**To:** Aircraft design
**Subject:** Kick-off, indoor quadcopter drone

Our search and building-inspection crews need a small quadcopter for rooms, corridors and stairwells without satellite positioning. It sends pictures to a hand controller whose software recognises people and objects. That controller exists and works on 2.4 GHz. The crews fly and repair the aircraft themselves. Plan for 300 a year.

**Size and flight**
- At most 270 mm wide, 230 mm long and 60 mm high, ready to fly.
- Take-off mass 290 g.
- 10 minutes in hover, landing with a fifth of the charge left.
- Total thrust at least twice the weight, to stop short in a corridor.

**Seeing and holding still**
- Stills of at least 10 MP, with the view turning at least 60° up and 60° down.
- It must see, and hold its position over the floor, in a dark room.

**Knocks**
- 60 N from a wall met nose first or sideways, 9 N pressing down on an outer edge, and 20 N on a single landing point.
- No wall or door frame may reach a turning blade.
- Backing into a wall at 1 m/s must not throw the battery out.

**Surroundings**
- Dry rooms, with still air up to 45 °C.

**Charging and repair**
- The crews' chargers are for 14.8 V lithium packs. They have an XT30 power lead and a five-way JST GH balance lead of 1.25 mm pitch. Charging is done outside the aircraft.
- The battery is changed by hand, without tools.
- Blades, and whatever takes the knocks round them, are changed on site with one hand tool.
- Motors and electronics are changed in the crews' workshop with ordinary bench tools.

Processes and suppliers are open.

**Design reasoning**

Coordinates: x to the aircraft's left, y aft, z up from the floor, origin under the middle of the four rotors. Sizes are in mm.

## Fitting four rotors through a doorway

**1. Propellers of 79, not 94.** A 94 propeller with the same clearances needs rings 123 across. They make the aircraft exactly 270 wide and 230 long, with nothing left for print tolerance. With 79 propellers the rotors stand 132 apart across and 92 along. Rings of 108 give 240 x 200.

**2. A separate guard for each side.** Guards printed in one with the hull would save screws, but one cracked ring would scrap the aircraft. Each guard is a PA12 channel, 8.4 high with 0.9 walls, tied by 0.8 ribs in a zigzag. Its rim stands 14.5 outside the blade tips and its duct 3.5. The blades turn between z = 30.1 and 36.8, almost wholly below the channel, where a table edge or a finger could enter between ring and arm. Each duct's wall therefore reaches 8 below the channel, to z = 28.6. It stops 0.5 short of the hull, whose scooped side closes the circle. The longer walls add 7 g in all. Four heels enter the hull and four M2 screws hold them.

## A hull in one print

**3. Battery below, boards above.** A pack on top would cover the fan's outlet and the lid over the boards. In the belly it slides out to the rear on two rails and disturbs nothing. A deck at z = 24.2 separates it from the boards above it, which start at z = 28. The top cover's crown ends at 50.

**4. Hull, cheeks, arms and feet in one PA12 print.** Carbon plates on spacers would be stiffer, but need separate feet, nose and wire ways, with a joint at each. At 300 a year, printing needs no tool for the hull's many undercuts (moulding not costed).
- One rotor's 2.1 N acts 43 along the arm from its root. The 5.5 x 5 arm alone would see 2.1 x 43 / 22 = 4 MPa, and a 7.2 wide brace shares the load.
- Four frames across the hull carry the arm roots and the guard screws, except the rearmost pair, which is tied to the tail wall.

## Lift, current and time in the air

**5. Direct-drive 1404 outrunners, 3800 rpm/V.** They give 2.5 mN·m per ampere.
- Hover takes about 8.1 mN·m for 80 g of lift. The centre of mass lies about 4.7 aft, so at 338 g each rear rotor lifts 338/4 x 1.10 = 93 g and needs 9.4 mN·m. The motor is rated at 10, only 6% more, so its heat must be measured in a hover at 45 °C.
- Full thrust needs 20 mN·m at 25,000 rpm. The controller ends each pulse at 100 mV / 12 mΩ = 8.3 A, or 20.8 mN·m.
- The shaft runs in two 1.5 x 4 x 2 ball bearings.

**6. Four 1050 mAh cells.** They hold 14.8 x 1.05 = 15.5 Wh and can give 25 x 1.05 = 26 A. Full thrust takes about 301 W, or 20 A at 14.8 V, but 26 A once the pack sags to 11.6 V. That leaves nothing to spare: the sag must be measured, and full thrust capped if the cells fall short. Ideal hover power at 338 g is 28 W. With real blades and motors I budget 84 W at 80 g a rotor, which grows to 84 x (338/320)^1.5 = 91 W at 338 g. Four fifths of the charge then last 8.2 minutes. Larger cells would add mass to an aircraft that is already over its limit, so they can't cure the shortfall. Printed parts and boards must shed 338 - 290 = 48 g, which brings hover down to 84 x (290/320)^1.5 = 72 W and the time up to 10.3 minutes. That is only 3% to spare on a budgeted power, so a timed hover must confirm it. If strength doesn't allow the lighter parts, or the hover falls short, the buyer must say whether mass or minutes may give way.

**7. A latch that a thumb can release.** A 12 x 3 nylon tongue on the pack catches 1.4 deep on the inner face of the hull's tail wall. A keeper round it ties that wall to the deck.

## Looking up, down and into the dark

**8. A tilting camera.** A fixed wide lens would spread its pixels over the whole arc. The 12 MP module turns between two cheeks, from 75° up to 75° down, with stops at 80°.
- The head weighs under 12 g. Even with all of that at the lens front, 15.5 from the axis, it needs 1.8 mN·m. The 2 g servo gives 20 working and 35 at stall.
- The servo carries one side. On the other a 3 mm stainless pin runs in an acetal bush, on a land only 1.2 long so that it can lean without binding.
- With the aircraft on its feet, the lens rim clears the floor by 2.1 at worst.

**9. Floor sensors and lamps.** An optical flow sensor, a ranger and a floor lamp look down through the belly cover. Two headlights sit above the cheeks.

**10. A fan for the radio.** Its module gives off 2.5 W in a closed hull. A 20 x 20 x 6 fan draws air from inlets at the tail and behind the camera, along a finned aluminium sink, and out through the top.

## Making

- **Powder-printed PA12:** airframe, guards, covers, cheek plates, cradles, camera shell and the battery's three housings. Walls are mostly 0.8 or more, every hollow lets its powder out, and the roots of the arms and the latch are rounded. Seats for pin, bush and servo are reamed.
- **FR4 boards, populated and soldered:** speed controller, flight, IO, radio, sensor, dock, battery and two headlight boards.
- **Aluminium 6063-T6:** heat sink, sawn from an extrusion.
- **Turned:** stainless 303 pin, acetal bush, acrylic headlight lenses.
- **Laser-cut:** acrylic sensor window, foam cell pads.
- **Bought:** motors, propellers, servo, camera, radio module, fan, cells, antennas, connectors, grommets, screws and 20 brass inserts.

## Leads

- Three 26 AWG wires to each motor lie in a 3.2 wide channel in the brace, under a glued cover.
- Two 18 AWG leads join the dock board to the speed controller.
- Signals use 30 AWG with keyed plugs. The camera has a micro-coax lead with a slack loop.

## Assembly

1. Set the inserts. Screw on the motors, lay their wires and glue the wire covers.
2. Fit the headlights while the cheeks are open.
3. Fit both cheek plates with their cradles, then the camera head. Tighten the plates' screws last, once the head has lined them up.
4. Fit the sensors and belly cover.
5. From above, fit the dock board and speed controller, already joined by their soldered leads, and solder on the motors' wires. Then fit the flight board, IO board, radio and heat sink, and plug in the leads.
6. Close the top cover with its fan.
7. Slide in the guards and screw them down, then fit the propellers.
8. Build the pack separately: cells, lid, board, solder the tabs, cap. Slide it in.

**Service.** Propellers and guards both use a 1.5 mm hex key; propellers come off first. The sensor board comes out with the belly cover, and the hull's other screwed boards through the top. Headlights and antennas are glued in. A motor needs its glued wire cover prised out and three joints unsoldered.

## Check against the brief

| Target | Verdict |
|---|---|
| 270 x 230 x 60 | Met: 240 x 200 x 50 |
| 290 g | Missed: estimated 328 g, plus about 10 g of leads |
| 10 minutes, a fifth left | Missed: 8.2 minutes |
| Thrust twice the weight | 4 x 2.1 / 3.32 = 2.5 by calculation, or 2.3 with the front pair eased to 1.71 N each to stay level; to be tested |
| 10 MP, 60° up and down | Met: 12 MP, 75° each way |
| Position and sight in the dark | To be tested |
| 60 N sideways | Estimated to leave 1.7 between duct and blade at the channel; still to be worked out at the duct's lower edge, and to be tested |
| 60 N nose first | To be tested. A flat wall meets the guards 14 ahead of the level lens; how near it drives the ducts to the blades must be worked out |
| 9 N on an outer edge | To be tested. Rim estimated to sag 7.7; its stress in a knock isn't shown, and it has little margin as a lasting load. Work out both, with creep, and thicken the guard's root if they fail |
| 20 N on one foot | Estimated 26 MPa against a strength of 48; to be tested |
| Blades out of reach of walls and door frames | Met while the guard keeps its shape: rim 14.5 outside the tips, duct 1.5 below the blades and 8.2 above. Open in a knock, as told below |
| Battery stays in at 1 m/s | To be tested: up to 115 N estimated; the catch's corners begin to yield at 100 and it tears near 265. The catch needs a larger bearing face, or repeated knocks will round it off |
| 45 °C still air | Expected miss at lasting full thrust: motor drivers slightly over their limit; to be measured. The remedy isn't programmed yet: the speed controller is to report their heat along the throttle wires. From 10 °C below the limit, the flight board will give each call for full thrust 1 s, then ease all four rotors together toward hover. Once the aircraft has tilted, a full stop from 5 m/s takes 5 / (9.81 x (2.3^2 - 1)^0.5) = 0.2 s of it |
| Chargers, 2.4 GHz | Connectors and band met; link to the hand controller to be tested |
| Battery by hand; blades and guards with one tool | Met: thumb latch; one 1.5 hex key |
| Motors and electronics at the bench | To be tested: screwed boards come out easily, but wire covers, headlights and antennas are glued and must come out without harm to the hull |

**Dangers that remain**
- The ducts' open ends, 79 + 2 x 3.5 = 86 wide, admit a finger. The crews' instructions must warn them to keep their hands away until the blades stand still. The buyer must say whether that is enough or grilles are needed.
- A knock can swing a duct's lower edge toward the blades, 3.5 away. How far it goes under 60 N and 9 N must still be worked out. If it can touch, the wall must be stiffened or the gap widened.

**Weak spots still open**
- The belly is 1.3 above the floor, and a foot gives about 2.8 in a hard landing. The belly then touches, and the battery case passes load into the hull. The feet must grow by more than 2.8 - 1.3 = 1.5.
- When tilted, the lens rim can stand about 1.3 ahead of the cheeks, so a post can hit it. The cheeks must reach further forward, or the lens sit further back.

The model that follows still has all of its 338 g. I won't release it until the weak spots above and the battery's catch are mended, the guards' stress and the clearance at the ducts' lower edges are shown to suffice, the heat limit is programmed, the buyer has decided on grilles, and mass and hover time are met or settled with the buyer.

design.py (build123d, millimetres) builds the pieces and their assembly, and ends with product, the parts list, where each made piece names the folder of its shop programs. Its other words: bodies: what moves as one, the first standing still; joins: how the copies of a body hold; joints: a tree, each at 0 in the pose drawn; after: joints that move first; holds_by: the pair that keeps a setting, or hand, or load; stops: copies that meet at the end of a range; cables: drawn only; order: each copy with the way it comes from, and how far; show: about six seconds of the product at work; comes_out: pulls right out; limbs: a latch, tab or flap that bends as part of its piece; yearly: how many are made in a year; spec: the ratings, loads, sizes and flows of such a product; drives: what moves each axis; tools: tool points with their payload; balances: it walks, flies, swims or balances. Part 1 of 3:

FILE: design.py
"""Indoor quadcopter. The nose points to -y, the aircraft's left is +x, the feet stand on z = 0."""

from functools import cache
from math import atan2, cos, degrees, radians, sin, tan

from build123d import *


# Rotors
ROTOR_X, ROTOR_Y = 66, 46
CORNERS = [(1, -1), (-1, -1), (-1, 1), (1, 1)]  # front left, front right, rear right, rear left
SPINS = [1, -1, 1, -1]  # 1: anticlockwise from above
BLADE_ANGLES = [-53, -25, 20, 55]
SIDES = (1, -1)

# Guard
RING_R, DUCT_R = 54, 43
GUARD_Z, TOP_Z = 36.6, 45
GUARD_WALL, GUARD_EDGE, DUCT_LIP = 0.9, 1.2, 5.5
DUCT_END, DUCT_GAP = 28.6, 0.5  # the ducts' walls reach down past the blades, and stop short of the hull's sides
WAIST_R = 45  # hollow blend between the two rings
RIB, RIB_STEP, RIB_FIRST, RIB_COUNT = 0.8, 30, -135, 7  # pairs of ribs open in a V from the duct to the rim
RIB_SPREAD = (1, 14)  # degrees from the middle of a V, at the duct and at the rim
WAIST_X, WAIST_Y, WAIST_CROSS, WAIST_ANGLE = 96.5, 15, 89, 35  # a wall across the waist, with crossed ribs behind it
GUARD_LUG, GUARD_ROOT_X = 3, 27  # under a screw's head; inboard of this line each ring's end is solid
BEAD, BEAD_X = (1, 1.4), 84  # thickens the walls' lower edges inside, as far out as this
KEEL_X = (48, 78)  # between the two ducts the channel has a floor, open at both ends for the powder
BAY_RIBS = [((21, -21), (45, 0.4)), ((37, -14), (21, 0))]  # between the ducts and the spine
HEEL_H, HEEL_TOE = 4.4, 2.4
HEELS = [(13.5, (-64.3, -56.5)), (19.2, (-31, -25)), (19.2, (25, 31)), (13.5, (71, 79))]  # tip and span of the heels that reach into the hull
GUARD_SCREWS = [(19.5, -60.8), (22.6, -28), (22.6, 28), (19.5, 75.3)]
GUARD_FLOAT = [0.6, 0.6, 0, 0.6]  # the third screw and heel locate a guard lengthwise; the other holes are so much longer, and their heels so much narrower

# Hull
WALL = 1.2
FLANK = 1  # the sides between the first and the last frame, which the guards and arms keep from knocks
PLAY, SNUG = 0.2, 0.1  # round a printed piece that is screwed or glued in; where one locates another
HULL_HALF, SPINE_HALF = 25.5, 20.4
BELLY_Z, BELLY_HALF, BILGE_ANGLE, BILGE_R = 1.3, 19.5, 28, 7
CHIN_Y, CHIN_R, CHIN_ANGLE = -53, 62, 22
NOSE_R, BROW_ANGLE = 15.7, 25
CHEEK_Y, CHEEK_TAPER = -73, 7  # from here forward the cheeks narrow at this angle
TAIL_Y, TAIL_R = 82, 7
SLOT_HALF, SLOT_Y = 10.8, -60.7
BROW_LOW, BROW_HIGH = (-62, 31), (-55.3, TOP_Z)  # the leaning wall above the camera, as (y, z)
THROAT_Z = 10  # the air inlet behind the camera runs from here up to the leaning wall
LAMP_X, LAMP_Z, LAMP_Y, LAMP_R = 15.6, 38.4, -75, 4.8
LAMP_CREST_Y, LAMP_BOW = -60, 60
CHEEK_EDGE = 1
DRAIN, DRAIN_D = (22, -64.2), 3.2
SIDE_VENT, SIDE_VENT_Z = (9, 2.2), 13.7
FRAME_R = 3  # a frame stands near each root of an arm or brace
FRAMES = [(-61.5, 1.8, 20.5, 12, 29), (-32.3, 2.4, 19.2, 31, 50), (32.3, 2.4, 19.2, 31, 50), (66, 2.4, 19.2, 27.4, 50)]  # y, thickness; its window's half width, sill and head
FEED_NOTCH = 2.4  # the battery leads are laid into the second frame from above
CHIMNEY_Y, CHIMNEY_RIB = (16.6, 23.4), 1.2  # the motor's wires rise between two ribs, which tie its brace to rail and deck
INLET, INLET_Z = (24, 1.8), (27.1, 29.9)  # cooling air enters at the tail, and behind the camera
LOW_INLET, LOW_INLET_X = 9, 14.5  # the lower row is two short slots, beside the latch's keeper

# Arms and feet
ARM_Z, ARM_H, ARM_W, ARM_EDGE = 15.3, 5, 5.5, 0.4
ARM_TOP = ARM_Z + ARM_H
ARM_SWEEP, BRACE_SWEEP, PAD_R, ROOT_R = 20.5, 32, 8.3, 2
ROOT_BLEND = 2  # over each arm's root
BRACE_W = 7.2
FOOT_R, FOOT_T = 7.8, 4.8
LONG_WEB, SHORT_WEB = 25, 21.5
WEB_RIM, WEB_POST, KNEE_Z = 1.7, 2.2, 5.4
HEEL_WINDOW = (4.7, 6.6)  # half axes of the oval in the corner
SCREW_WAY = 4.8  # each motor screw passes straight up through the foot, with its washer
MOTOR_WELL = 0.5  # centres the motor's base
MOTOR_Z = ARM_TOP - MOTOR_WELL

BELL_D, BELL_Z, MOTOR_H = 19.2, 2.5, 9.2
MOTOR_BASE_D, MOTOR_BASE_H, MOTOR_PCD, MOTOR_RELIEF = 12, 2.9, 9, 4.2  # four M2 on a 9 circle
MOTOR_TURN = (ARM_SWEEP - 90) / 2  # its screws lie on the corner's bisector
SHAFT_D, PROP_SCREWS = 1.5, 5  # T-mount: 1.5 shaft, two M2 at 5
SEAT_D, SEAT_Z, SEAT_T = 7.6, 9.7, 2.1  # the bell's boss, on which the propeller sits
STATOR_D, STACK_Z, STACK_H, TUBE_D, TEETH, MAGNETS = 14, 3.4, 4, 5, 9, 12
BEARING_D, BEARING_H, BEARING_Z = 4, 2, (0.3, 5)  # 1.5 x 4 x 2
CAN_WALL, BELL_CAP = 1, 1.2

# Propeller, 79 across
HUB_D, HUB_H = 13, 6
HUB_FLOOR, HUB_WELL = 4, 9.6
BLADE_EDGE, BLADE_CAMBER = 0.3, 0.25
BLADE = [(4, 7, 2.8, 4, 1.8), (9.5, 9, 3.3, 4.9, 1.6), (15, 11.8, 3.9, 5.5, 1.45), (21, 13.8, 4.3, 5.6, 1.3), (27, 14.2, 4.5, 5.1, 1.25),
         (32.5, 13.2, 4.7, 4.3, 1.2), (36.8, 10.2, 4.8, 3.1, 1.1), (39.5, 4.6, 4.8, 1.3, 1)]  # radius, width, height, rise, thickness

# Camera and its tilt axis
TILT_Y, TILT_Z, TILT_RANGE = -70.5, 19, 75
HEAD, HEAD_FRONT, HEAD_BACK = 19, -8.5, -4  # 19 mm micro format; lengths from the tilt axis
SNOUT, SNOUT_R, SNOUT_FRONT = 17.2, 7.2, -14
LENS_D, LENS_FRONT, GLASS_D = 14, -15.5, 5.4
HEAD_SCREWS = 15.4
HOLDER, HOLDER_D, HOLDER_FRONT = 14, 16, -6.5  # the module's lens holder
CAN_BACK = 3  # the lead leaves the back of the sensor's can
CRADLE_X, CRADLE_BACK, CRADLE_KEY = 5.5, 4.5, (1.2, 1.5, 4)  # a key on each cradle enters the shell, and brings pin and horn into line
SERVO, SERVO_END, SERVO_X, TOWER_D = (16, 8, 11.6), 4, 12.2, 7.4  # 2 g class
SPLINE_D, SPLINE_TEETH, SPLINE_X = 3.6, 15, (8.2, 10.6)
HORN_D, HORN_ARM, HORN_H = 5.8, (5.8, 3), 2
PLATE_Y, PLATE_Z, PLATE_R = (-77.2, -63.2), (10.3, 32.8), 3  # the plates that close the cheeks
PLATE_SCREW = (13.9, -66.3)
PLATE_LEDGE, PLATE_LEDGE_Z = 1, (16, 30)  # each plate lies on a ledge at its front and its rear edge
TOWER_SEAT = TOWER_D + 0.1  # reamed: it centres the servo
PIN_D, PIN_PRESS, PIN_SPIGOT, PIN_JOURNAL, COLLAR_D, COLLAR_H = 3, 0.08, 3.5, 4, 5, 0.5
PIN_PLAY = 0.14  # pressing the bush in takes 0.06 of it
BUSH_D, BUSH_PRESS, BUSH_L, FLANGE_D, FLANGE_H = 5.5, 0.08, 3, 7, 0.4  # the pin's collar traps the flange, so the bush can't creep out
BUSH_LAND, BUSH_RELIEF = 1.2, 3.6  # on so short a land the pin can lean 3.8 degrees without binding
BUSH_CONE = (BUSH_RELIEF - PIN_D) / 2 / tan(radians(59))
STOP_R, STOP_D, STOP_ANGLE = 5.6, 2.2, 103  # lugs meet 5 degrees beyond the software's limits
LEAD_IN, GLUE, GRIP = 0.3, 0.2, 0.02  # GLUE: gap a side in a printed pocket; GRIP: what a plug or a spline is tight by

# Headlights
LAMP_D, LAMP_L, LAMP_DOME = 5.4, 2.2, 0.5
LAMP_BOARD_D, LAMP_BOARD_Y = 4.6, -71.2
LAMP_WAY, LAMP_SEAT = (4.6, 3.4), 0.8  # a window in the board's seat and a port in the first frame pass the lead's plug, with 0.3 all round
LAMP_SHAFT, LAMP_SHAFT_TOP, HEEL_WALL = 5, 41.4, 0.9  # behind the seat the plug turns down a square shaft into the cheek, walled off from the guard's heel

# Battery: its case is the rear of the belly
SEAM_Y, SEAM_Z, SEAM = -41, 11, 0.5
PACK_HALF, PACK_WALL, PACK_PLAY = 19.2, 1, 0.4
CASE_Z, CAP_Z, CAP_REAR = 15.2, 23.7, 35.5  # the case holds the cells, the lid shuts them in, and a cap covers the board on the lid
LID_T, LID_WALL, LID_LEDGE, PIN_ROOM = 0.8, 0.9, 1, 1.5  # the board stands off the lid, which leaves 1 under its clipped pins
RUNNER_HALF, RUNNER_Z = 21.3, (12.5, 14.5)  # the runners lie on the rails
LIFT, GUIDE_PLAY = 0.5, 0.3  # play over the runners and over the cap; play a side in the guide
GUIDE_Y, GROOVE_Y = (-27, -23.5), 70  # the guide centres the pack's nose before its socket meets the plug; where the grooves' rear ends begin
MOUTH, PACK_NOSE, RUNNER_NOSE, RAIL_NOSE = 1.4, 1.5, (5, 0.9), (5, 0.6)  # lead-ins; the last two as length and rise
CELL, CELL_Y = (34, 50, 5.6), (-14.5, 51.5)  # two stacks of two, their tabs toward each other
TAB, TAB_X, TAB_PITCH = (5, 0.2), 8, 5.8  # width and thickness; three rows of slots, with 3.8 between their lands
TAB_SLOT, TAB_WAY, CELL_STOP = (6, 1), (6.6, 2.4), 1  # in the board; in the lid
DIVIDER, DIVIDER_Z = (32, 1), 7.4  # a wall hangs from the lid between each two rows of tabs
PAD, PAD_CORNER = (30, 46, 0.5), 2  # foam tape under each stack; 1.2 stays free above, for the cells to swell by a tenth
CELL_Z = BELLY_Z + PACK_WALL + PAD[2]
LATCH_HALF, LATCH_ROOT, LATCH_Z, LATCH_TAB, BARB = 6, 51, (20.6, 23.6), 10, 2  # the barb catches 1.4 deep
LATCH_PLAY = 0.8  # lid and hull may each be 0.3 % off in length
LATCH_PRESS = 5  # degrees, down to its stop; it lets go at about 3, or at 4 if the pack is lifted in its play
LATCH_RIB_X, LATCH_RIB_Z = (10.5, 11.5), 21.7  # two ribs tie its root to the lid's walls; the powder leaves between them and the tongue
KEEPER_HALF, KEEPER_L, KEEPER_WALL = LATCH_HALF + 1, 4, 2  # two cheeks and a roof round the barb tie the tail wall, on which it catches, to the deck
PULL_Z, GRIP_RIB, GRIP_Y = (11.5, 13.5), 1.2, (3.5, 6.4, 9.3)  # a finger lies under the case's tab while the thumb presses the latch
PACK_FRONT, PACK_REAR = SEAM_Y + 0.05, TAIL_Y - 0.4
CASE_FRONT = SEAM_Y + 0.3  # the case stands back, so that the lid has both the pack's stop and its barb
MATING_Y, XT_W, XT_H, XT_PITCH = -40, 9.9, 5.2, 5  # XT30PW pair
PLUG_Y = MATING_Y - 0.4  # the bulkhead stops the pack before the plug does
XT_MALE, XT_FEMALE, XT_NOSE, XT_LUGS = 13.1, 8.05, 6, 11  # from each mating face to its pins
XT_LEAD_IN, XT_BODY, XT_PINS = 0.3, 4.1, 1.5  # the socket's housing; the pins are clipped 0.5 under the board
BALANCE, BALANCE_Y = (9.5, 4.05, 4.25), 33.45  # JST GH, five ways, for the charger's balance lead; its mouth looks aft
TAB_Y = sum(CELL_Y) / 2
TAB_ROWS = [TAB_Y + k * TAB_PITCH for k in (-1, 0, 1)]

# Covers
DECK_Y, DECK_Z = -33, (CAP_Z + LIFT, CAP_Z + LIFT + 1)
COVER_Y, COVER_Z, COVER_WALL, CROWN_Z = -53.2, 44, 0.8, 50
CROWN_HALF, CROWN_R, CROWN_LEAN = 14.4, 3.5, 32
CROWN_Y = (-50.5, -19, 64, 74)  # it rises, runs level and falls
COVER_SCREWS = [(16.6, -49.7), (9, 78.3)]  # unlike pairs, so that it fits one way round only
VENTS, VENT = (46, 52, 58), (16, 2.4)
HATCH_HALF, HATCH_Y, HATCH_Z, HATCH_SEAT = 17.5, (-58.8, -42.4), 2.8, 4.2
HATCH_SCREWS = [(13.9, -59.2), (15, -44.8)]
FLOW, RANGER, FLOOR_LAMP = (0, -54), (0, -45.6), (7, -53)
PANE, PANE_R, PANE_Z = (7.6, 7.6, 0.8), 1.5, 2.2  # over the flow sensor
FLOW_D, RANGER_SLOT, FLOOR_LAMP_D, SHADE = 5.2, (6.2, 3), 3.6, (5.2, 5.5)  # SHADE: a collar that keeps the lamp's light from the sensors
CHANNEL, CHANNEL_Z, CHANNEL_RAMP = 3.2, 16.3, (6.5, 12)  # wire way in each brace, for three leads of up to 1.6
STRIP, STRIP_FROM = (31, 4.6, 0.8), 13.5

# Boards, each as (half width, front, rear, underside, thickness)
ESC = (18, -30, 30, 28, 1.2)
FLIGHT = (17, -17, 17, 35.7, 1)
IO, IO_WINGS = (13, -46.4, -23, 33, 1), (18.5, -46.4, -30.8)  # it leaves the front motors' solder pads free
RADIO = (18, 34, 72, 28, 1)
PACK = (17, -39.4, 34.2, CASE_Z + LID_T + PIN_ROOM, 1)
DOCK = (13, -56.3, -41.3, PACK[3], 1)
SENSOR = (10.8, -58, -43, 6, 0.8)
SENSOR_WINGS, LAMP_BOARD_T = (15.3, -55.8, -47.7), 0.8
STACK = [(12.75, -12.75), (12.75, 12.75)]  # 25.5 square, M2
IO_SCREWS, RADIO_SCREWS = [(15.8, -43.4), (15.8, -33.6)], [(15, 46), (15, 64)]
DOCK_SCREWS, SENSOR_SCREWS = [(9.6, -47)], [(12.8, -51.7)]
PHASE_X, PHASE_Y, FEED_PAD, DOCK_PAD = 16, (18.3, 22.7, 27.1), (3.2, -26.5), (9.6, -53.1)
PHASE_HOLE, FEED_HOLE, STACK_HOLE = 1.1, 1.9, 2.2
STACK_SPACER, RADIO_SPACER, WASHER, SMALL_WASHER = 5, 3, (5, 2.2, 0.3), (4.5, 2.2, 0.3)
GROMMET, GROMMET_SLEEVE = (5.6, 4, 1.5), (3, 2.2, 4)  # flange, waist, flange's height as fitted; the screw clamps through the sleeve
MODULE, MODULE_Y, GAP_PAD = (20, 22, 2.6), 55, (18, 20, 1)
SINK, SINK_FOOT, FINS, FIN, FIN_PITCH = (35, 24, 1.5), (5, 0.35), 7, (1, 5), 3.4  # its feet leave the pad three quarters of its thickness
FAN, FAN_Z, FAN_SCREWS, FAN_FLANGE = (20, 6), 38.8, [(8, 8), (-8, -8)], 2.2  # 20 x 20 x 6, holes on a 16 square; it draws air along the fins and out at the vents
FAN_BORE, FAN_HUB, FAN_STRUT, FAN_BLADES, FAN_COLLAR = 18.4, 9.6, 0.8, 5, 0.8
ANTENNA, ANTENNA_SOCKETS, TAIL_ANTENNA_Z = (26, 6, 0.3), [(7, 69.4), (-7, 69.4)], 34
CAMERA_SOCKET, COAX_SOCKET, COAX_PITCH = (-4.5, 37.4), (7.6, 3, 1), 0.4  # I-PEX micro-coax, ten ways
SOCKET_T, SOCKET_H, PLUG_OUT = 2.9, 4.25, 2  # JST SH, 1.0 pitch
WAYS = (2, 3, 4, 6, 10)  # like sockets on one board have their supply on the same pins
SOCKETS = {  # board, pins, x, y
    "motors at controller": (ESC, 6, -2.5, -20), "motors at flight": (FLIGHT, 6, -5, -13.8),
    "io at flight": (FLIGHT, 6, 5, -13.8), "io at io": (IO, 6, 5, -26.4),
    "radio at flight": (FLIGHT, 4, 5, 13.8), "radio at radio": (RADIO, 4, 5, 37.4),
    "sensors": (IO, 10, 0, -37.4),
    "servo": (IO, 3, 0, -43), "left lamp": (IO, 2, 7, -43), "right lamp": (IO, 2, -7, -43), "fan": (RADIO, 2, 13.8, 37.4)}
SENSOR_SOCKET = (-2, -50.5)

# Fasteners
M2_CLEAR, M2_CLOSE, M2_HEAD, SUNK_HEAD, INSERT_D, INSERT_L, BOSS_D = 2.4, 2.2, 4.3, 4.5, 3, 3, 6
PILOT, SMALL_CLEAR, SMALL_HEAD, SMALL_BOSS = 1.25, 1.8, 3.4, 4.6  # thread-forming 1.6
MOTOR_GRIP, HATCH_GRIP, PLATE_GRIP = 3.6, 1.2, 2  # what each screw passes through

ON = (Align.CENTER, Align.CENTER, Align.MIN)
UNDER = (Align.CENTER, Align.CENTER, Align.MAX)


def top(size):
    return size[3] + size[4]


def polar(r, angle):
    return r * cos(radians(angle)), r * sin(radians(angle))


def hull_side(inset):
    """The hull from the side, in (y, z): flat belly, long chin, round nose. It runs on above the top."""
    high = TOP_Z + 10
    with BuildSketch() as side:
        with BuildLine():
            chin = JernArc((CHIN_Y, BELLY_Z + inset), (-1, 0), CHIN_R - inset, -CHIN_ANGLE)
            nose = JernArc(chin @ 1, chin % 1, NOSE_R - inset, CHIN_ANGLE + BROW_ANGLE - 180)
            brow = PolarLine(nose @ 1, (high - (nose @ 1).Y) / sin(radians(BROW_ANGLE)), BROW_ANGLE)
            tail = JernArc((TAIL_Y - TAIL_R, BELLY_Z + inset), (1, 0), TAIL_R - inset, 90)
            Polyline(brow @ 1, (TAIL_Y - inset, high), tail @ 1)
            Line(tail @ 0, chin @ 0)
        make_face()
    face = side.sketch.face()
    return face if face.normal_at().Z > 0 else -face


def hull_plan(inset):
    """The hull from above: narrowing cheeks, and a scoop beside each propeller."""
    half, run = HULL_HALF - inset, 20
    with BuildSketch() as plan:
        corners = [(half - run * tan(radians(CHEEK_TAPER)), CHEEK_Y - run), (half, CHEEK_Y), (half, TAIL_Y + 5)]
        Polygon(*corners, *[(-x, y) for x, y in corners[::-1]], align=None)
        with GridLocations(2 * ROTOR_X, 2 * ROTOR_Y, 2, 2):
            Circle(DUCT_R + inset, mode=Mode.SUBTRACT)
    return plan.sketch


@cache
def hull_form(inset=0):
    """The hull's skin, or the room so far inside it, before the top and the camera slot are cut."""
    flat = BELLY_HALF - inset * tan(radians(BILGE_ANGLE / 2))
    with BuildPart() as form:
        extrude(Plane.YZ * hull_side(inset), amount=flat, both=True)
        for end in form.faces().filter_by(Plane.YZ):
            extrude(end, amount=HULL_HALF + 0.5 - flat, taper=BILGE_ANGLE)
        if not inset:
            fillet([e for e in form.edges() if abs(abs(e.center().X) - flat) < 0.01 and e.center().Z < TOP_Z + 9], BILGE_R)
        extrude(hull_plan(inset), amount=TOP_Z + 1, mode=Mode.INTERSECT)
    return form.part


def slot_side(inset):
    """The camera slot from the side, in (y, z), or the slot with its back wall."""
    lean = (BROW_HIGH[0] - BROW_LOW[0]) / (BROW_HIGH[1] - BROW_LOW[1])
    with BuildSketch() as side:
        Polygon((-100, 0), (SLOT_Y + inset, 0), (SLOT_Y + inset, THROAT_Z), (BROW_LOW[0] + inset, BROW_LOW[1]),
                (BROW_HIGH[0] + inset + 5 * lean, TOP_Z + 5), (-100, TOP_Z + 5), align=None)
    return side.sketch


def lamp_section(y, top):
    """Across a lamp boss: an arch that stands on the cheek."""
    r = LAMP_R
    with BuildSketch() as arch:
        with BuildLine():
            crown = CenterArc((LAMP_X, top - r), r, 0, 180)
            Polyline(crown @ 1, (LAMP_X - r, BROW_LOW[1] + 2), (LAMP_X + r, BROW_LOW[1] + 2), crown @ 0)
        make_face()
    return Plane.XZ.offset(-y) * arch.sketch


def block(x, y, z):
    """A box between limits; a single x is a half width."""
    x = x if isinstance(x, tuple) else (-x, x)
    return Solid.make_box(*(high - low for low, high in (x, y, z)), Plane((x[0], y[0], z[0])))


def pair(x, y, z):
    """A box on the left, and its mirror image on the right."""
    return [block(x, y, z), block((-x[1], -x[0]), y, z)]


def both(points):
    """The places on the left, and their mirror images on the right."""
    return [(s * p[0], *p[1:]) for p in points for s in SIDES]


@cache
def hull_skin():
    with BuildPart() as lamp:  # its crown bows down toward the front
        revolve(lamp_section(LAMP_CREST_Y, TOP_Z - 0.1), Axis((0, LAMP_CREST_Y, TOP_Z - LAMP_BOW), (1, 0, 0)), 25)
        extrude(lamp_section(LAMP_CREST_Y, TOP_Z - 0.1), amount=COVER_Y - 1 - LAMP_CREST_Y, dir=(0, 1, 0))
        add(block(HULL_HALF, (-100, LAMP_Y), (0, TOP_Z)), mode=Mode.SUBTRACT)
        fillet([e for e in lamp.faces().sort_by(Axis.Y)[0].edges() if e.center().Z > BROW_LOW[1] + 3], 0.6)
    with BuildPart() as spine:
        extrude(Plane.XY.offset(GUARD_Z) * spine_plan(0, BROW_LOW[0]), amount=TOP_Z - GUARD_Z, dir=(0, 0, 1))
        extrude(Plane.YZ * slot_side(0), amount=HULL_HALF, both=True, mode=Mode.SUBTRACT)
    with BuildPart() as hull:
        add(hull_form())
        add(block(HULL_HALF + 1, (-100, 100), (GUARD_Z, TOP_Z + 5)), mode=Mode.SUBTRACT)  # the guards' seats
        extrude(Plane.YZ * slot_side(0), amount=SLOT_HALF, both=True, mode=Mode.SUBTRACT)
        rims = hull.edges().filter_by(GeomType.CIRCLE).filter_by(lambda e: abs(abs(e.center().X) - SLOT_HALF) < 0.01)
        brows = hull.edges().filter_by(lambda e: abs(abs(e.center().X) - SLOT_HALF) < 0.01 and e.center().Y < LAMP_Y + 2)
        fillet(list({*rims, *brows}), CHEEK_EDGE)
        add(spine.part)
        add([lamp.part, lamp.part.mirror(Plane.YZ)])
    return hull.part


def spine_plan(inset, front):
    """The hull's top between the guards."""
    with BuildSketch() as plan:
        with Locations((0, (front + TAIL_Y - inset) / 2)):
            Rectangle(2 * (SPINE_HALF - inset), TAIL_Y - inset - front)
        fillet(plan.vertices().group_by(Axis.Y)[-1], 3 - inset)
    return plan.sketch


def corner_plane(turn):
    """Upright, through the front left rotor's axis: x runs along a member that leaves the motor at this angle."""
    return Plane((ROTOR_X, -ROTOR_Y, 0), x_dir=(*polar(1, turn), 0), z_dir=(*polar(1, turn - 90), 0))


def web_side(length):
    """A foot's web from the side: a skid that rises from the sole to the arm."""
    knee = (0.5 * length, KNEE_Z)
    with BuildSketch() as web:
        with BuildLine():
            skid = Line((length, ARM_Z), knee)
            Spline(knee, (0, 0), tangents=(skid % 1, (-1, -0.05)))
            Polyline((0, 0), (0, ARM_Z), (length, ARM_Z))
        make_face()
    return web.sketch


def web_window(length, face):
    """The three-cornered window in a web. Beside the heel its wall runs along the corner's bisector."""
    knee, high = (0.4 * length, KNEE_Z + 0.6), ARM_Z - WEB_RIM
    with BuildSketch() as window:
        Polygon((WEB_POST, high), (WEB_POST, WEB_RIM + 0.3), knee, (0.76 * length, high), align=None)
        fillet(window.vertices().group_by(Axis.X)[0], 1.6)
        fillet(window.vertices().sort_by(Axis.X)[-1], 0.7)
        fillet(window.vertices().sort_by_distance((*knee, 0))[0], 12)
    with BuildPart() as cut:
        extrude(face * window.sketch, amount=FOOT_T + 1, dir=(Vector(ROTOR_X, -ROTOR_Y) - face.origin).normalized())
        extrude(face * offset(window.sketch, 0.05, mode=Mode.PRIVATE), amount=2 * FOOT_T, dir=(*polar(-1, MOTOR_TURN), 0), mode=Mode.INTERSECT)
    return cut.part


@cache
def foot():
    """The front left foot: a web under the arm and one under the rail meet in a heel with an oval window."""
    inner = FOOT_R - FOOT_T
    with BuildPart() as part:
        extrude(corner_plane(180 + ARM_SWEEP).offset(-inner) * web_side(LONG_WEB), amount=FOOT_T, dir=(*polar(1, ARM_SWEEP - 90), 0))
        extrude(corner_plane(90).offset(inner) * web_side(SHORT_WEB), amount=FOOT_T, dir=(1, 0, 0))
        with BuildSketch(corner_plane(ARM_SWEEP - 90)):
            with Locations((inner, 0)):
                Rectangle(FOOT_T, ARM_Z, align=Align.MIN)
        revolve(axis=Axis((ROTOR_X, -ROTOR_Y, 0), (0, 0, 1)), revolution_arc=90 - ARM_SWEEP)
        add(web_window(LONG_WEB, corner_plane(180 + ARM_SWEEP).offset(-FOOT_R)), mode=Mode.SUBTRACT)
        add(web_window(SHORT_WEB, corner_plane(90).offset(FOOT_R)), mode=Mode.SUBTRACT)
        for depth, narrow in ((1, 0.6), (FOOT_R + 0.5, 1.08)):
            with BuildSketch(corner_plane(MOTOR_TURN + 90).offset(depth)):
                with Locations((0, ARM_Z / 2 + 0.2)):
                    Ellipse(HEEL_WINDOW[0] * narrow, HEEL_WINDOW[1])
        loft(mode=Mode.SUBTRACT)
    return part.part


@cache
def wing():
    """The left arms, braces and rail, with their motor pads and feet."""
    reach, motor = 60, (ROTOR_X, -ROTOR_Y)
    with BuildSketch() as plan:
        with Locations(motor):
            Circle(PAD_R)
        with Locations(Location(motor, 180 + ARM_SWEEP)), Locations((0, PAD_R)):
            Rectangle(reach, ARM_W, align=(Align.MIN, Align.MAX))
        with Locations(Location(motor, 180 - BRACE_SWEEP)):
            Rectangle(reach, BRACE_W, align=(Align.MIN, Align.CENTER))
        with Locations((ROTOR_X + PAD_R, 0)):
            Rectangle(ARM_W, ROTOR_Y, align=Align.MAX)
        mirror(about=Plane.XZ)
        with Locations((HULL_HALF - 0.1, 0)):
            Rectangle(reach, 2 * (TAIL_Y + 10), align=(Align.MAX, Align.CENTER))
        inside = [v for v in plan.vertices() if abs(v.X - HULL_HALF) < 0.2 and abs(v.Y) < TAIL_Y]
        crotches = [v for v in plan.vertices() if HULL_HALF + 1 < v.X < ROTOR_X + PAD_R - 1 and abs(v.Y) < ROTOR_Y + 4]
        fillet(inside + crotches, ROOT_R)
    with BuildPart() as gussets:  # under each root
        with BuildSketch(Plane.XZ):
            with Locations((HULL_HALF - 0.5, ARM_Z + 1)):
                Rectangle(ROOT_R + 1, ROOT_R + 1.5, align=(Align.MIN, Align.MAX))
            with Locations((HULL_HALF + ROOT_R + 0.8, ARM_Z - ROOT_R - 0.8)):
                Circle(ROOT_R + 0.9, mode=Mode.SUBTRACT)
        extrude(amount=TAIL_Y, both=True)
        extrude(offset(plan.sketch, -ARM_EDGE - 0.1, mode=Mode.PRIVATE), amount=ARM_TOP, dir=(0, 0, 1), mode=Mode.INTERSECT)
    with BuildPart() as blends:  # over the arms' roots
        with BuildSketch(Plane.XZ.offset(ROTOR_Y)):
            with Locations((HULL_HALF - 0.5, ARM_TOP - 1)):
                Rectangle(ROOT_BLEND + 0.5, ROOT_BLEND + 1, align=Align.MIN)
            with Locations((HULL_HALF + ROOT_BLEND - 0.1, ARM_TOP + ROOT_BLEND - 0.1)):
                Circle(ROOT_BLEND + 0.1, mode=Mode.SUBTRACT)
        extrude(amount=TAIL_Y - ROTOR_Y)
        extrude(offset(plan.sketch, -ARM_EDGE - 0.1, mode=Mode.PRIVATE), amount=TOP_Z, dir=(0, 0, 1), mode=Mode.INTERSECT)
    with BuildPart() as part:
        extrude(Plane.XY.offset(ARM_Z) * plan.sketch, amount=ARM_H, dir=(0, 0, 1))
        chamfer(part.edges().filter_by(Plane.XY), ARM_EDGE)
        add([gussets.part, blends.part, blends.part.mirror(Plane.XZ)])
        add(block((-reach, HULL_HALF - 0.05), (-100, 100), (0, TOP_Z)), mode=Mode.SUBTRACT)
        add([foot(), foot().mirror(Plane.XZ)])
    return part.part


def guard_plan(inset):
    with BuildSketch() as plan:
        with Locations((ROTOR_X, -ROTOR_Y), (ROTOR_X, ROTOR_Y)):
            Circle(RING_R - inset)
        fillet(plan.vertices().filter_by(lambda v: abs(v.Y) < 1 and v.X > ROTOR_X), WAIST_R + inset)
        with Locations((ROTOR_X, 0)):
            Rectangle(ROTOR_X, 2 * ROTOR_Y, align=(Align.MAX, Align.CENTER))
    return plan.sketch


def guard_form(inset):
    """The left guard as if solid, or the channel under its skin."""
    top, r, lip = TOP_Z - inset, DUCT_R + inset, DUCT_LIP - inset
    with BuildPart() as form:
        extrude(Plane.XY.offset(GUARD_Z) * guard_plan(inset), amount=top - GUARD_Z, dir=(0, 0, 1))
        fillet(form.edges().group_by(Axis.Z)[-1].filter_by(GeomType.CIRCLE), GUARD_EDGE - inset / 2)
        for y in (-ROTOR_Y, ROTOR_Y):
            with BuildSketch(Plane((ROTOR_X, y, 0), x_dir=(1, 0, 0), z_dir=(0, -1, 0))):  # duct with its bell mouth
                with BuildLine():
                    mouth = JernArc((r, top - lip + 0.1), (0, 1), lip, -85)
                    Polyline(mouth @ 1, ((mouth @ 1).X, top + 1), (0, top + 1), (0, GUARD_Z - 1), (r, GUARD_Z - 1), mouth @ 0)
                make_face()
            revolve(axis=Axis((ROTOR_X, y, 0), (0, 0, 1)), mode=Mode.SUBTRACT)
        add(block((-10, SPINE_HALF + PLAY + inset), (-110, 110), (0, 60)), mode=Mode.SUBTRACT)
    return form.part


def strut(a, b):
    """A rib's plan, from one point to another."""
    a, b = Vector(a), Vector(b)
    return Location((a + b) / 2, degrees(atan2((b - a).Y, (b - a).X))) * Rectangle((b - a).length, RIB, mode=Mode.PRIVATE)


def guard_ribs():
    """The zigzag ties the channel's two walls into a truss, so that it doesn't twist."""
    centre, inner = Vector(ROTOR_X, -ROTOR_Y), DUCT_R + GUARD_WALL / 2
    with BuildSketch() as ribs:
        for k in range(RIB_COUNT):
            for s in SIDES[k == RIB_COUNT - 1:]:  # the last V ends in the waist's wall
                root, tip = (RIB_FIRST + k * RIB_STEP + s * spread for spread in RIB_SPREAD)
                add(strut(centre + polar(inner, root), centre + polar(RING_R + 0.5, tip)))
        add(strut((WAIST_X, 0), (WAIST_X, -WAIST_Y)))
        for a, b in BAY_RIBS:
            add(strut(a, b))
        with Locations(Location((WAIST_CROSS, 0), WAIST_ANGLE)):
            Rectangle(2 * (WAIST_X - WAIST_CROSS) / cos(radians(WAIST_ANGLE)), RIB)
        mirror(about=Plane.XZ)
    return ribs.sketch


def duct_walls():
    """The left ducts below the channel. Beside the hull its scoops take their place."""
    with BuildPart() as walls:
        with BuildSketch(Plane.XY.offset(DUCT_END)):
            with Locations((ROTOR_X, -ROTOR_Y), (ROTOR_X, ROTOR_Y)):
                Circle(DUCT_R + GUARD_WALL)
                Circle(DUCT_R, mode=Mode.SUBTRACT)
        extrude(amount=GUARD_Z - DUCT_END)
        add(block((0, HULL_HALF + DUCT_GAP), (-110, 110), (0, TOP_Z)), mode=Mode.SUBTRACT)
    return walls.part


def heel(tip, span):
    """Part of the left guard's root: it lengthens the lever on which a screw holds the rings.."""
    with BuildPart() as part:
        add(block((tip, SPINE_HALF + 3), span, (GUARD_Z, GUARD_Z + HEEL_H)))
        edge = part.edges().group_by(Axis.X)[0].sort_by(Axis.Z)[-1]
        chamfer(edge, HEEL_H - HEEL_TOE if tip < SPINE_HALF - WALL - 1 else 2 * LEAD_IN)
    return part.part


@cache
def make_guard_left():
    with BuildPart() as beads:
        with BuildSketch(Plane.XY.offset(GUARD_Z)):
            add(guard_plan(0))
            add(guard_plan(GUARD_WALL + BEAD[0]), mode=Mode.SUBTRACT)
            with Locations((ROTOR_X, -ROTOR_Y), (ROTOR_X, ROTOR_Y)):
                Circle(DUCT_R + GUARD_WALL + BEAD[0])
            with Locations((sum(KEEL_X) / 2, 0)):
                Rectangle(KEEL_X[1] - KEEL_X[0], ROTOR_Y)
            Rectangle(2 * BEAD_X, 5 * ROTOR_Y, mode=Mode.INTERSECT)
        extrude(amount=BEAD[1])
    with BuildPart() as channel:
        add(guard_form(GUARD_WALL))
        add(beads.part, mode=Mode.SUBTRACT)
        extrude(Plane.XY.offset(GUARD_Z) * guard_ribs(), amount=TOP_Z - GUARD_Z, dir=(0, 0, 1), mode=Mode.SUBTRACT)
        for span in ((-BAY_RIBS[0][0][1] - 1, HEELS[2][1][1]), (-HEELS[0][1][1], 2 * ROTOR_Y)):
            root = block((0, GUARD_ROOT_X), span, (0, TOP_Z))
            add([root, root.mirror(Plane.XZ)], mode=Mode.SUBTRACT)
    with BuildPart() as guard:
        add(guard_form(0))
        add(channel.part, mode=Mode.SUBTRACT)
        add([heel(tip, (front + play / 2, rear - play / 2)) for (tip, (front, rear)), play in zip(HEELS, GUARD_FLOAT)])
        add(duct_walls())
        for slot, hole, floor in ((M2_HEAD, M2_HEAD, GUARD_Z + GUARD_LUG), (M2_CLEAR, M2_CLOSE, GUARD_Z)):
            with BuildSketch(Plane.XY.offset(floor)):
                for place, play in zip(GUARD_SCREWS, GUARD_FLOAT):
                    with Locations(place):
                        if play:
                            SlotCenterToCenter(play, slot, rotation=90)
                        else:
                            Circle(hole / 2)
            extrude(amount=TOP_Z + 1 - floor, mode=Mode.SUBTRACT)
    return guard.part


def make_guard_right():
    with BuildPart() as guard:
        add(mirror(make_guard_left(), Plane.YZ, mode=Mode.PRIVATE))
    return guard.part


def blade_section(r, width, height, rise, thick):
    """Across a blade that points along x and runs toward +y."""
    lead, trail, land = Vector(width / 2, height + rise / 2), Vector(-width / 2, height - rise / 2), Vector(0, BLADE_EDGE / 2)
    with BuildSketch() as foil:
        with BuildLine():
            ThreePointArc(trail + land, (0, height + BLADE_CAMBER + thick / 2), lead + land)
            Line(lead + land, lead - land)
            ThreePointArc(lead - land, (0, height + BLADE_CAMBER / 2 - thick / 2), trail - land)
            Line(trail - land, trail + land)
        make_face()
    return Plane.YZ.offset(r) * foil.sketch


@cache
def make_propeller_ccw():
    with BuildPart() as blade:
        loft([blade_section(*row) for row in BLADE])
    with BuildPart() as prop:
        with BuildSketch():
            Circle(HUB_D / 2)
        extrude(amount=HUB_H, taper=1)
        with PolarLocations(0, 3):
            add(blade.part)
        with BuildSketch(Plane.XY.offset(HUB_H + 1)):  # well for the screw heads
            Circle(HUB_WELL / 2)
        extrude(amount=HUB_FLOOR - HUB_H - 1, taper=1, mode=Mode.SUBTRACT)
        with BuildSketch(Plane.XY.offset(HUB_FLOOR)):  # cored out beside the screws
            with Locations((0, 3), (0, -3)):
                Circle(1.3)
        extrude(amount=1.4 - HUB_FLOOR, taper=1, mode=Mode.SUBTRACT)
        Cylinder(SHAFT_D / 2, 3 * HUB_H, mode=Mode.SUBTRACT)
        with GridLocations(PROP_SCREWS, 0, 2, 1):
            Cylinder(1.1, 3 * HUB_H, mode=Mode.SUBTRACT)
    return prop.part


def make_propeller_cw():
    with BuildPart() as prop:
        add(mirror(make_propeller_ccw(), Plane.XZ, mode=Mode.PRIVATE))
    return prop.part


def post(places, d, z):
    """Upright cylinders between two heights: bosses, or the holes in them."""
    return [Solid.make_cylinder(d / 2, z[1] - z[0], Plane((x, y, z[0]))) for x, y in places]


def seat(places, d, top, depth):
    """Blind holes with a lead-in, down from a face at this height."""
    with BuildPart() as hole:
        Cylinder(d / 2, depth, align=UNDER)
        Cone(d / 2, d / 2 + LEAD_IN, LEAD_IN, align=UNDER)
    return [Pos(x, y, top) * hole.part for x, y in places]


def plate_outline(grow):
    """A cheek plate from the side, in (y, z)."""
    with BuildSketch() as outline:
        with Locations((sum(PLATE_Y) / 2, sum(PLATE_Z) / 2)):
            RectangleRounded(PLATE_Y[1] - PLATE_Y[0] + 2 * grow, PLATE_Z[1] - PLATE_Z[0] + 2 * grow, PLATE_R + grow)
    return outline.sketch


def hatch_outline(grow):
    with BuildSketch() as outline:
        with Locations((0, sum(HATCH_Y) / 2)):
            RectangleRounded(2 * (HATCH_HALF + grow), HATCH_Y[1] - HATCH_Y[0] + 2 * grow, 2 + grow)
        with Locations(*both(HATCH_SCREWS[:1])):
            Circle(2.5 + grow)
    return outline.sketch


def motor_place(corner):
    """In a motor's well, with x along the corner's bisector."""
    sx, sy = corner
    x, y = polar(1, MOTOR_TURN)
    return Location((sx * ROTOR_X, sy * ROTOR_Y, MOTOR_Z), degrees(atan2(-sy * y, sx * x)))


def brace_place(corner):
    """On a motor's pad, with x along its brace."""
    sx, sy = corner
    x, y = polar(1, BRACE_SWEEP)
    return Location((sx * ROTOR_X, sy * ROTOR_Y, ARM_TOP), degrees(atan2(-sy * y, -sx * x)))


def facing(y):
    """Across the aircraft, its normal toward the nose."""
    return Plane.XZ.offset(-y)


def frames():
    """They lead the feet's, the motors' and the guards' loads across the hull.."""
    low = GUARD_Z - INSERT_L - 2
    front, rear = HEELS[0][1]
    with BuildPart() as ribs:
        for y, thick, half, sill, head in FRAMES:
            with BuildSketch(facing(y + thick / 2)):
                Rectangle(2 * HULL_HALF, GUARD_Z, align=(Align.CENTER, Align.MIN))
                with Locations((0, (sill + head) / 2)):
                    RectangleRounded(2 * half, head - sill, FRAME_R, mode=Mode.SUBTRACT)
            extrude(amount=thick)
        add(post(both(GUARD_SCREWS), BOSS_D, (low, GUARD_Z)))
        for (x, y), toward in zip(GUARD_SCREWS[1:], (FRAMES[1][0], FRAMES[2][0], TAIL_Y)):  # each boss is tied to a frame, or to the tail
            add(pair((x - 2, HULL_HALF), tuple(sorted((y, toward))), (low, GUARD_Z)))
        add(pair((SLOT_HALF, HULL_HALF), (front - PLAY - HEEL_WALL, rear + PLAY + HEEL_WALL), (GUARD_Z - 2, TOP_Z)))  # a shut pocket for each guard's front heel
        add(pair((HEELS[-1][0], HULL_HALF), (RADIO[2] + LEAD_IN, TAIL_Y), (GUARD_Z - 2, GUARD_Z)))  # a seat for its rear heel
        add(pair((HULL_HALF - 3.2, HULL_HALF), (TILT_Y + SERVO[1] / 2 + 0.6, FRAMES[0][0]), (ARM_Z - 4, ARM_TOP + 4)))  # behind a front arm's root
        for y in (s * y for y in (CHIMNEY_Y[0] - CHIMNEY_RIB / 2, CHIMNEY_Y[1] + CHIMNEY_RIB / 2) for s in SIDES):
            add(pair((PACK_HALF, HULL_HALF), (y - CHIMNEY_RIB / 2, y + CHIMNEY_RIB / 2), (SEAM_Z, DECK_Z[1])))
        with BuildSketch(facing(FRAMES[1][0])):
            with Locations(*both([(FEED_PAD[0], top(ESC))])):
                SlotOverall(2 * FEED_NOTCH, FEED_NOTCH, rotation=90, align=(Align.MIN, Align.CENTER))
        extrude(amount=FRAMES[1][1], both=True, mode=Mode.SUBTRACT)
    return ribs.solids()

@cache
def hull_room():
    """What is hollow in the hull, less the decks, bosses and rails that stand in it.."""
    wide = HULL_HALF
    with BuildPart() as spine:
        extrude(Plane.XY.offset(GUARD_Z - 2) * spine_plan(WALL, BROW_LOW[0]), amount=COVER_Z - WALL - GUARD_Z + 2, dir=(0, 0, 1))
        extrude(Plane.YZ * slot_side(WALL), amount=wide, both=True, mode=Mode.SUBTRACT)
        extrude(Plane.XY.offset(GUARD_Z) * spine_plan(WALL, COVER_Y + 1), amount=10, dir=(0, 0, 1))
    with BuildPart() as flanks:
        extrude(hull_plan(FLANK), amount=TOP_Z, dir=(0, 0, 1))
        add(block(wide, (FRAMES[0][0], FRAMES[-1][0]), (BELLY_Z + BILGE_R, TOP_Z)), mode=Mode.INTERSECT)
    with BuildPart() as room:
        add(hull_form(WALL))
        add(flanks.part)
        add(block(wide, (-100, 100), (GUARD_Z - WALL, TOP_Z + 5)), mode=Mode.SUBTRACT)
        extrude(Plane.YZ * slot_side(WALL), amount=SLOT_HALF + WALL, both=True, mode=Mode.SUBTRACT)
        add(spine.part)
        with BuildSketch(Plane.XY.offset(DECK_Z[0])):  # deck over the battery, with ways for air, wires and the latch
            with Locations((0, DECK_Y)):
                Rectangle(2 * wide, TAIL_Y - DECK_Y, align=(Align.CENTER, Align.MIN))
            with Locations((0, -22), (0, 0), (0, 22)):
                RectangleRounded(17, 16, 3, mode=Mode.SUBTRACT)
            with Locations((0, 49.5)):
                RectangleRounded(20, 27, 3, mode=Mode.SUBTRACT)
            with Locations((0, TAIL_Y - WALL - 3.5)):
                Rectangle(2 * KEEPER_HALF, 7, mode=Mode.SUBTRACT)
            with Locations(*both([(wide - 2, 0)])):
                RectangleRounded(10, 2 * (CHIMNEY_Y[0] - CHIMNEY_RIB - 0.5), 2, mode=Mode.SUBTRACT)
                with GridLocations(0, sum(CHIMNEY_Y), 1, 2):
                    RectangleRounded(10, CHIMNEY_Y[1] - CHIMNEY_Y[0], 1, mode=Mode.SUBTRACT)
        extrude(amount=DECK_Z[1] - DECK_Z[0], mode=Mode.SUBTRACT)
        solid = [block(wide, (SEAM_Y - WALL, SEAM_Y), (0, DOCK[3])),  # bulkhead
                 block(wide, (SEAM_Y - 0.5, TAIL_Y), (0, RUNNER_Z[0])),  # the battery's rails
                 block(wide, (-100, HEELS[0][1][0] - PLAY), (PLATE_Z[1] + 0.4, TOP_Z)), *frames()]  # solid under the lamps
        for span in ((SEAM_Y - 0.5, GUIDE_Y[1]), (GROOVE_Y, TAIL_Y)):  # the grooves' ends have a side and a roof: a landing passes from the case into the hull
            solid += pair((PACK_HALF, wide), span, (SEAM_Z, RUNNER_Z[1] + LIFT + 2))
        keeper, outer, roof = (TAIL_Y - WALL - KEEPER_L, TAIL_Y), KEEPER_HALF + KEEPER_WALL, LATCH_Z[1] + BARB + LIFT + PLAY
        solid += [*pair((KEEPER_HALF, outer), keeper, (DECK_Z[0], roof)), block(outer, keeper, (roof, roof + KEEPER_WALL))]  # the latch's keeper
        for y in PLATE_Y:
            solid += pair((SLOT_HALF, SLOT_HALF + WALL + PLATE_LEDGE), (y - PLATE_LEDGE, y + PLATE_LEDGE), PLATE_LEDGE_Z)
        solid += post(both(STACK + RADIO_SCREWS), BOSS_D, (DECK_Z[0], ESC[3]))
        solid += post(both(HATCH_SCREWS + [PLATE_SCREW]), SMALL_BOSS + 0.4, (0, PLATE_Z[0]))
        under_cover, dock_seat = (COVER_Z - INSERT_L - 2.8, COVER_Z - 1), (DOCK[3] - GROMMET[2] - 4.5, DOCK[3] - GROMMET[2])
        tied = ((COVER_SCREWS[:1], BOSS_D, under_cover), (IO_SCREWS, SMALL_BOSS, (IO[3] - 4.5, IO[3])), (DOCK_SCREWS, GROMMET[0], dock_seat))
        for places, d, z in tied:  # each has a bar to the flank; the dock's bars take the force of the battery's plug
            solid += post(both(places), d, z)
            solid += [block(tuple(sorted((x, wide * x / abs(x)))), (y - d / 2 + 0.6, y + d / 2 - 0.6), z) for x, y in both(places)]
        solid += post(both(COVER_SCREWS[1:]), BOSS_D, under_cover)
        solid += [block((x - 2.4, x + 2.4), (y, TAIL_Y), under_cover) for x, y in both(COVER_SCREWS[1:])]
        solid += [block((x - 1.5, x + 1.5), (y, SEAM_Y - 0.5), dock_seat) for x, y in both(DOCK_SCREWS)]
        solid += [block((x - 1.5, x + 1.5), (y, SEAM_Y - 0.5), (0, PLATE_Z[0])) for x, y in both(HATCH_SCREWS[1:])]
        for feature in solid:
            add(feature, mode=Mode.SUBTRACT)
    return room.part


def taper(*stations):
    """A bar along y through rectangles, each given as (y, half width, underside, top)."""
    return Solid.make_loft([Wire.make_polygon([(-x, y, low), (x, y, low), (x, y, high), (-x, y, high)]) for y, x, low, high in stations], ruled=True)


def lamp_duct():
    """The left headlight's lead runs through the board's seat, down a shaft, and aft under the heel's pocket.."""
    (wide, high), (y, thick, *_), inboard = LAMP_WAY, FRAMES[0], SLOT_HALF + WALL
    shaft = (LAMP_BOARD_Y + LAMP_SEAT, HEELS[0][1][0] - PLAY - HEEL_WALL)
    with BuildPart() as duct:
        add(block((LAMP_X - wide / 2, LAMP_X + wide / 2), (LAMP_Y + 1, shaft[1]), (LAMP_Z - high / 2, LAMP_Z + high / 2)))
        add(block((LAMP_X - LAMP_SHAFT / 2, LAMP_X + LAMP_SHAFT / 2), shaft, (PLATE_Z[1], LAMP_SHAFT_TOP)))
        add(block((inboard, inboard + wide), (shaft[1] - 1, y + thick), (GUARD_Z - 2 - high, GUARD_Z - 2)))
    return duct.part


@cache
def make_airframe():
    """Hull, cheeks, arms and feet in one print."""
    bay = PACK_HALF + PACK_PLAY
    with BuildPart() as frame:
        add(hull_skin())
        add([wing(), wing().mirror(Plane.YZ)])
        add(hull_room(), mode=Mode.SUBTRACT)
        add(block(SPINE_HALF + 1, (COVER_Y - PLAY, TAIL_Y + 1), (COVER_Z, TOP_Z + 1)), mode=Mode.SUBTRACT)  # rim under the top cover

        # Battery bay, open to the rear and below
        add(block(HULL_HALF + 1, (SEAM_Y, TAIL_Y + 1), (0, SEAM_Z)), mode=Mode.SUBTRACT)
        add(block(bay, (SEAM_Y, TAIL_Y + 1), (0, DECK_Z[0])), mode=Mode.SUBTRACT)
        guide, free = ((RUNNER_HALF + play, RUNNER_Z[0], RUNNER_Z[1] + LIFT) for play in (GUIDE_PLAY, PACK_PLAY))
        mouth, rail = TAIL_Y - 2 * MOUTH, TAIL_Y - 2 * MOUTH - RAIL_NOSE[0]
        add(taper((SEAM_Y, *guide), (GUIDE_Y[0], *guide), (GUIDE_Y[1], *free), (mouth, *free), (TAIL_Y, free[0] + MOUTH, free[1], free[2] + MOUTH)), mode=Mode.SUBTRACT)
        add(taper((mouth, bay, 0, DECK_Z[0]), (TAIL_Y, bay + MOUTH, 0, DECK_Z[0])), mode=Mode.SUBTRACT)
        add(taper((TAIL_Y - 0.8, bay, SEAM_Z, DECK_Z[0]), (TAIL_Y, bay + MOUTH, SEAM_Z, DECK_Z[0] + 0.8)), mode=Mode.SUBTRACT)
        add(taper(*[(y, HULL_HALF + 1, 0, SEAM_Z + rise) for y, rise in ((rail, 0), (mouth, RAIL_NOSE[1]), (TAIL_Y + 1, RAIL_NOSE[1]))]), mode=Mode.SUBTRACT)
        add(block(DOCK[0] + PACK_PLAY, (SEAM_Y - WALL - 1, SEAM_Y), (DOCK[3] - 0.6, DOCK[3] + 1)), mode=Mode.SUBTRACT)  # the dock board floats over the bulkhead
        with BuildSketch(facing(TAIL_Y)):
            with Locations(*both([(LOW_INLET_X, INLET_Z[0])])):
                SlotOverall(LOW_INLET, INLET[1])
            with Locations((0, INLET_Z[1])):
                SlotOverall(*INLET)
        extrude(amount=WALL, mode=Mode.SUBTRACT)
        with BuildSketch(Plane.YZ):
            with Locations((0, SIDE_VENT_Z)):
                RectangleRounded(*SIDE_VENT, 0.5)
        extrude(amount=HULL_HALF + 1, both=True, mode=Mode.SUBTRACT)

        # Nose: air inlet, openings for the cheek plates, lamps
        add(block(SLOT_HALF - 0.8, (BROW_LOW[0] - 1, SLOT_Y + 3), (THROAT_Z, BROW_LOW[1] - 0.4)), mode=Mode.SUBTRACT)
        extrude(Plane.YZ * plate_outline(PLAY), amount=SLOT_HALF + WALL, both=True, mode=Mode.SUBTRACT)
        for s in SIDES:
            with Locations(Plane((s * LAMP_X, LAMP_Y, LAMP_Z), z_dir=(0, 1, 0))):
                for d, depth in ((LAMP_D + 2 * GLUE, LAMP_L - LAMP_DOME), (LAMP_BOARD_D + 2 * GLUE, LAMP_BOARD_Y - LAMP_Y)):
                    Cylinder(d / 2, depth, align=ON, mode=Mode.SUBTRACT)
        add([lamp_duct(), lamp_duct().mirror(Plane.YZ)], mode=Mode.SUBTRACT)
        add(post(both([DRAIN]), DRAIN_D, (0, 8)), mode=Mode.SUBTRACT)
        add(post(both([PLATE_SCREW]), SMALL_HEAD, (0, PLATE_Z[0] - PLATE_GRIP)), mode=Mode.SUBTRACT)
        add(post(both([PLATE_SCREW]), SMALL_CLEAR, (0, PLATE_Z[0] + 1)), mode=Mode.SUBTRACT)
        extrude(hatch_outline(PLAY), amount=HATCH_SEAT, dir=(0, 0, 1), mode=Mode.SUBTRACT)
        add(post(both(HATCH_SCREWS), PILOT, (0, PLATE_Z[0] + 1)), mode=Mode.SUBTRACT)

        # Mortises for the guards' heels, with a way down to the first and the last screw of each side
        for tip, (front, rear) in HEELS:
            add(pair((tip - PLAY, HULL_HALF), (front - PLAY, rear + PLAY), (GUARD_Z, GUARD_Z + HEEL_H + PLAY)), mode=Mode.SUBTRACT)
        add(post(both(GUARD_SCREWS[::3]), M2_HEAD, (GUARD_Z, TOP_Z + 1)), mode=Mode.SUBTRACT)

        # Holes for inserts and thread-forming screws
        add(seat(both(GUARD_SCREWS), INSERT_D, GUARD_Z, INSERT_L + 1), mode=Mode.SUBTRACT)
        add(seat(both(COVER_SCREWS), INSERT_D, COVER_Z - 1, INSERT_L + 1), mode=Mode.SUBTRACT)
        add(seat(both(STACK + RADIO_SCREWS), INSERT_D, ESC[3], INSERT_L + 1.1), mode=Mode.SUBTRACT)
        add(seat(both(IO_SCREWS), PILOT, IO[3], 5), mode=Mode.SUBTRACT)
        add(seat(both(DOCK_SCREWS), PILOT, DOCK[3] - GROMMET[2], 5), mode=Mode.SUBTRACT)

        # Motor seats, and the wire way in each brace
        with BuildPart(mode=Mode.PRIVATE) as screws:
            Cylinder(MOTOR_BASE_D / 2 + PLAY, 1, align=ON)
            Cylinder(MOTOR_RELIEF / 2, 1.5, align=UNDER)
            with PolarLocations(MOTOR_PCD / 2, 4):
                Cylinder(M2_CLEAR / 2, ARM_H, align=UNDER)
                with Locations((0, 0, -MOTOR_GRIP)):
                    Cylinder(SCREW_WAY / 2, ARM_TOP, align=UNDER)
        length, width, thick = STRIP
        with BuildPart(mode=Mode.PRIVATE) as channel:  # open from above, all the way from the motor to its port in the hull
            with BuildSketch(Plane.XZ):
                floor, port = CHANNEL_Z - ARM_TOP, (ROTOR_X - HULL_HALF + 2 * WALL) / cos(radians(BRACE_SWEEP))
                Polygon((MOTOR_BASE_D / 2 - 1, 1), (MOTOR_BASE_D / 2 - 1, -MOTOR_WELL), (CHANNEL_RAMP[0], -MOTOR_WELL), (CHANNEL_RAMP[1], floor), (port, floor), (port, 1), align=None)
            extrude(amount=CHANNEL / 2, both=True)
        way = [channel.part, block((STRIP_FROM - GLUE, STRIP_FROM + length + GLUE), (-width / 2 - GLUE, width / 2 + GLUE), (-thick, 1))]
        add([motor_place(c) * solid for c in CORNERS for solid in screws.solids()], mode=Mode.SUBTRACT)
        for cut in way:
            add([brace_place(c) * cut for c in CORNERS], mode=Mode.SUBTRACT)
    return frame.part


def make_wire_cover():
    """Closes the wire way in a brace."""
    length, width, thick = STRIP
    with BuildPart() as strip:
        Box(length, width, thick, align=(Align.MIN, Align.CENTER, Align.MAX))
        fillet(strip.edges().filter_by(Axis.Z), 0.5)
    return strip.part


def crown(inset):
    """The raised middle of the top cover, or the room under it: one section, swept up a ramp, along and down again."""
    start, rise, fall, end = CROWN_Y
    high, depth = CROWN_Z - TOP_Z, 7
    top = CROWN_HALF - high * tan(radians(CROWN_LEAN)) - inset * tan(radians(45 - CROWN_LEAN / 2))
    with BuildLine(Plane.YZ) as ridge:
        FilletPolyline((start - 0.1 * (rise - start), TOP_Z - 0.1 * high), (rise, CROWN_Z), (fall, CROWN_Z), (end + 0.1 * (end - fall), TOP_Z - 0.1 * high), radius=20)
    path = ridge.wire()
    with BuildSketch() as section:
        foot = top + (depth - inset) * tan(radians(CROWN_LEAN))
        Polygon((-foot, -depth), (foot, -depth), (top, -inset), (-top, -inset), align=None)
        fillet(section.vertices().group_by(Axis.Y)[-1], CROWN_R - inset)
    with BuildPart() as form:
        sweep(Plane(path @ 0, x_dir=(1, 0, 0), z_dir=-(path % 0)) * section.sketch, path)
        add(block(SPINE_HALF, (-100, 100), (0, TOP_Z - 0.3 - inset)), mode=Mode.SUBTRACT)
    return form.part


def fan_collar():
    """Leads the fan's air to the vents, and takes its two screws.."""
    inside, seat_z = FAN[0] + 2 * LEAD_IN, FAN_Z + FAN[1]
    with BuildPart() as collar:
        with BuildSketch(Plane.XY.offset(TOP_Z - 1)):
            with Locations((0, MODULE_Y)):
                RectangleRounded(inside + 2 * FAN_COLLAR, inside + 2 * FAN_COLLAR, 2 + FAN_COLLAR)
                RectangleRounded(inside, inside, 2, mode=Mode.SUBTRACT)
        extrude(amount=CROWN_Z - TOP_Z + 1)
        add(post([(x, MODULE_Y + y) for x, y in FAN_SCREWS], SMALL_BOSS + 0.4, (seat_z, CROWN_Z)))
        add(crown(COVER_WALL / 2) + block(SPINE_HALF, (0, TAIL_Y), (0, TOP_Z - 0.5)), mode=Mode.INTERSECT)
    return collar.part


def make_top_cover():
    with BuildPart() as cover:
        extrude(Plane.XY.offset(COVER_Z) * spine_plan(0, COVER_Y), amount=TOP_Z - COVER_Z, dir=(0, 0, 1))
        chamfer(cover.edges().group_by(Axis.Z)[-1], LEAD_IN)
        add(crown(0))
        add(crown(COVER_WALL), mode=Mode.SUBTRACT)
        add(post(both(COVER_SCREWS), 4.6, (COVER_Z - 1, COVER_Z)))
        add(fan_collar())
        add(post([(x, MODULE_Y + y) for x, y in FAN_SCREWS], PILOT, (FAN_Z, FAN_Z + FAN[1] + 4.3)), mode=Mode.SUBTRACT)
        add(post(both(GUARD_SCREWS[3:]), M2_HEAD, (COVER_Z, TOP_Z)), mode=Mode.SUBTRACT)  # a guard comes off with the cover on
        lip = SPINE_HALF - WALL - PLAY
        add([block(tuple(sorted((s * lip, s * (lip - 1)))), (-44, 71), (COVER_Z - 1.5, COVER_Z)) for s in SIDES])
        with Locations(*[(x, y, TOP_Z) for x, y in both(COVER_SCREWS)]):
            CounterSinkHole(M2_CLEAR / 2, SUNK_HEAD / 2, 3, 90)
        with BuildSketch(Plane.XY.offset(CROWN_Z)):
            with Locations(*[(0, y) for y in VENTS]):
                SlotOverall(*VENT)
        extrude(amount=-2, mode=Mode.SUBTRACT)
    return cover.part
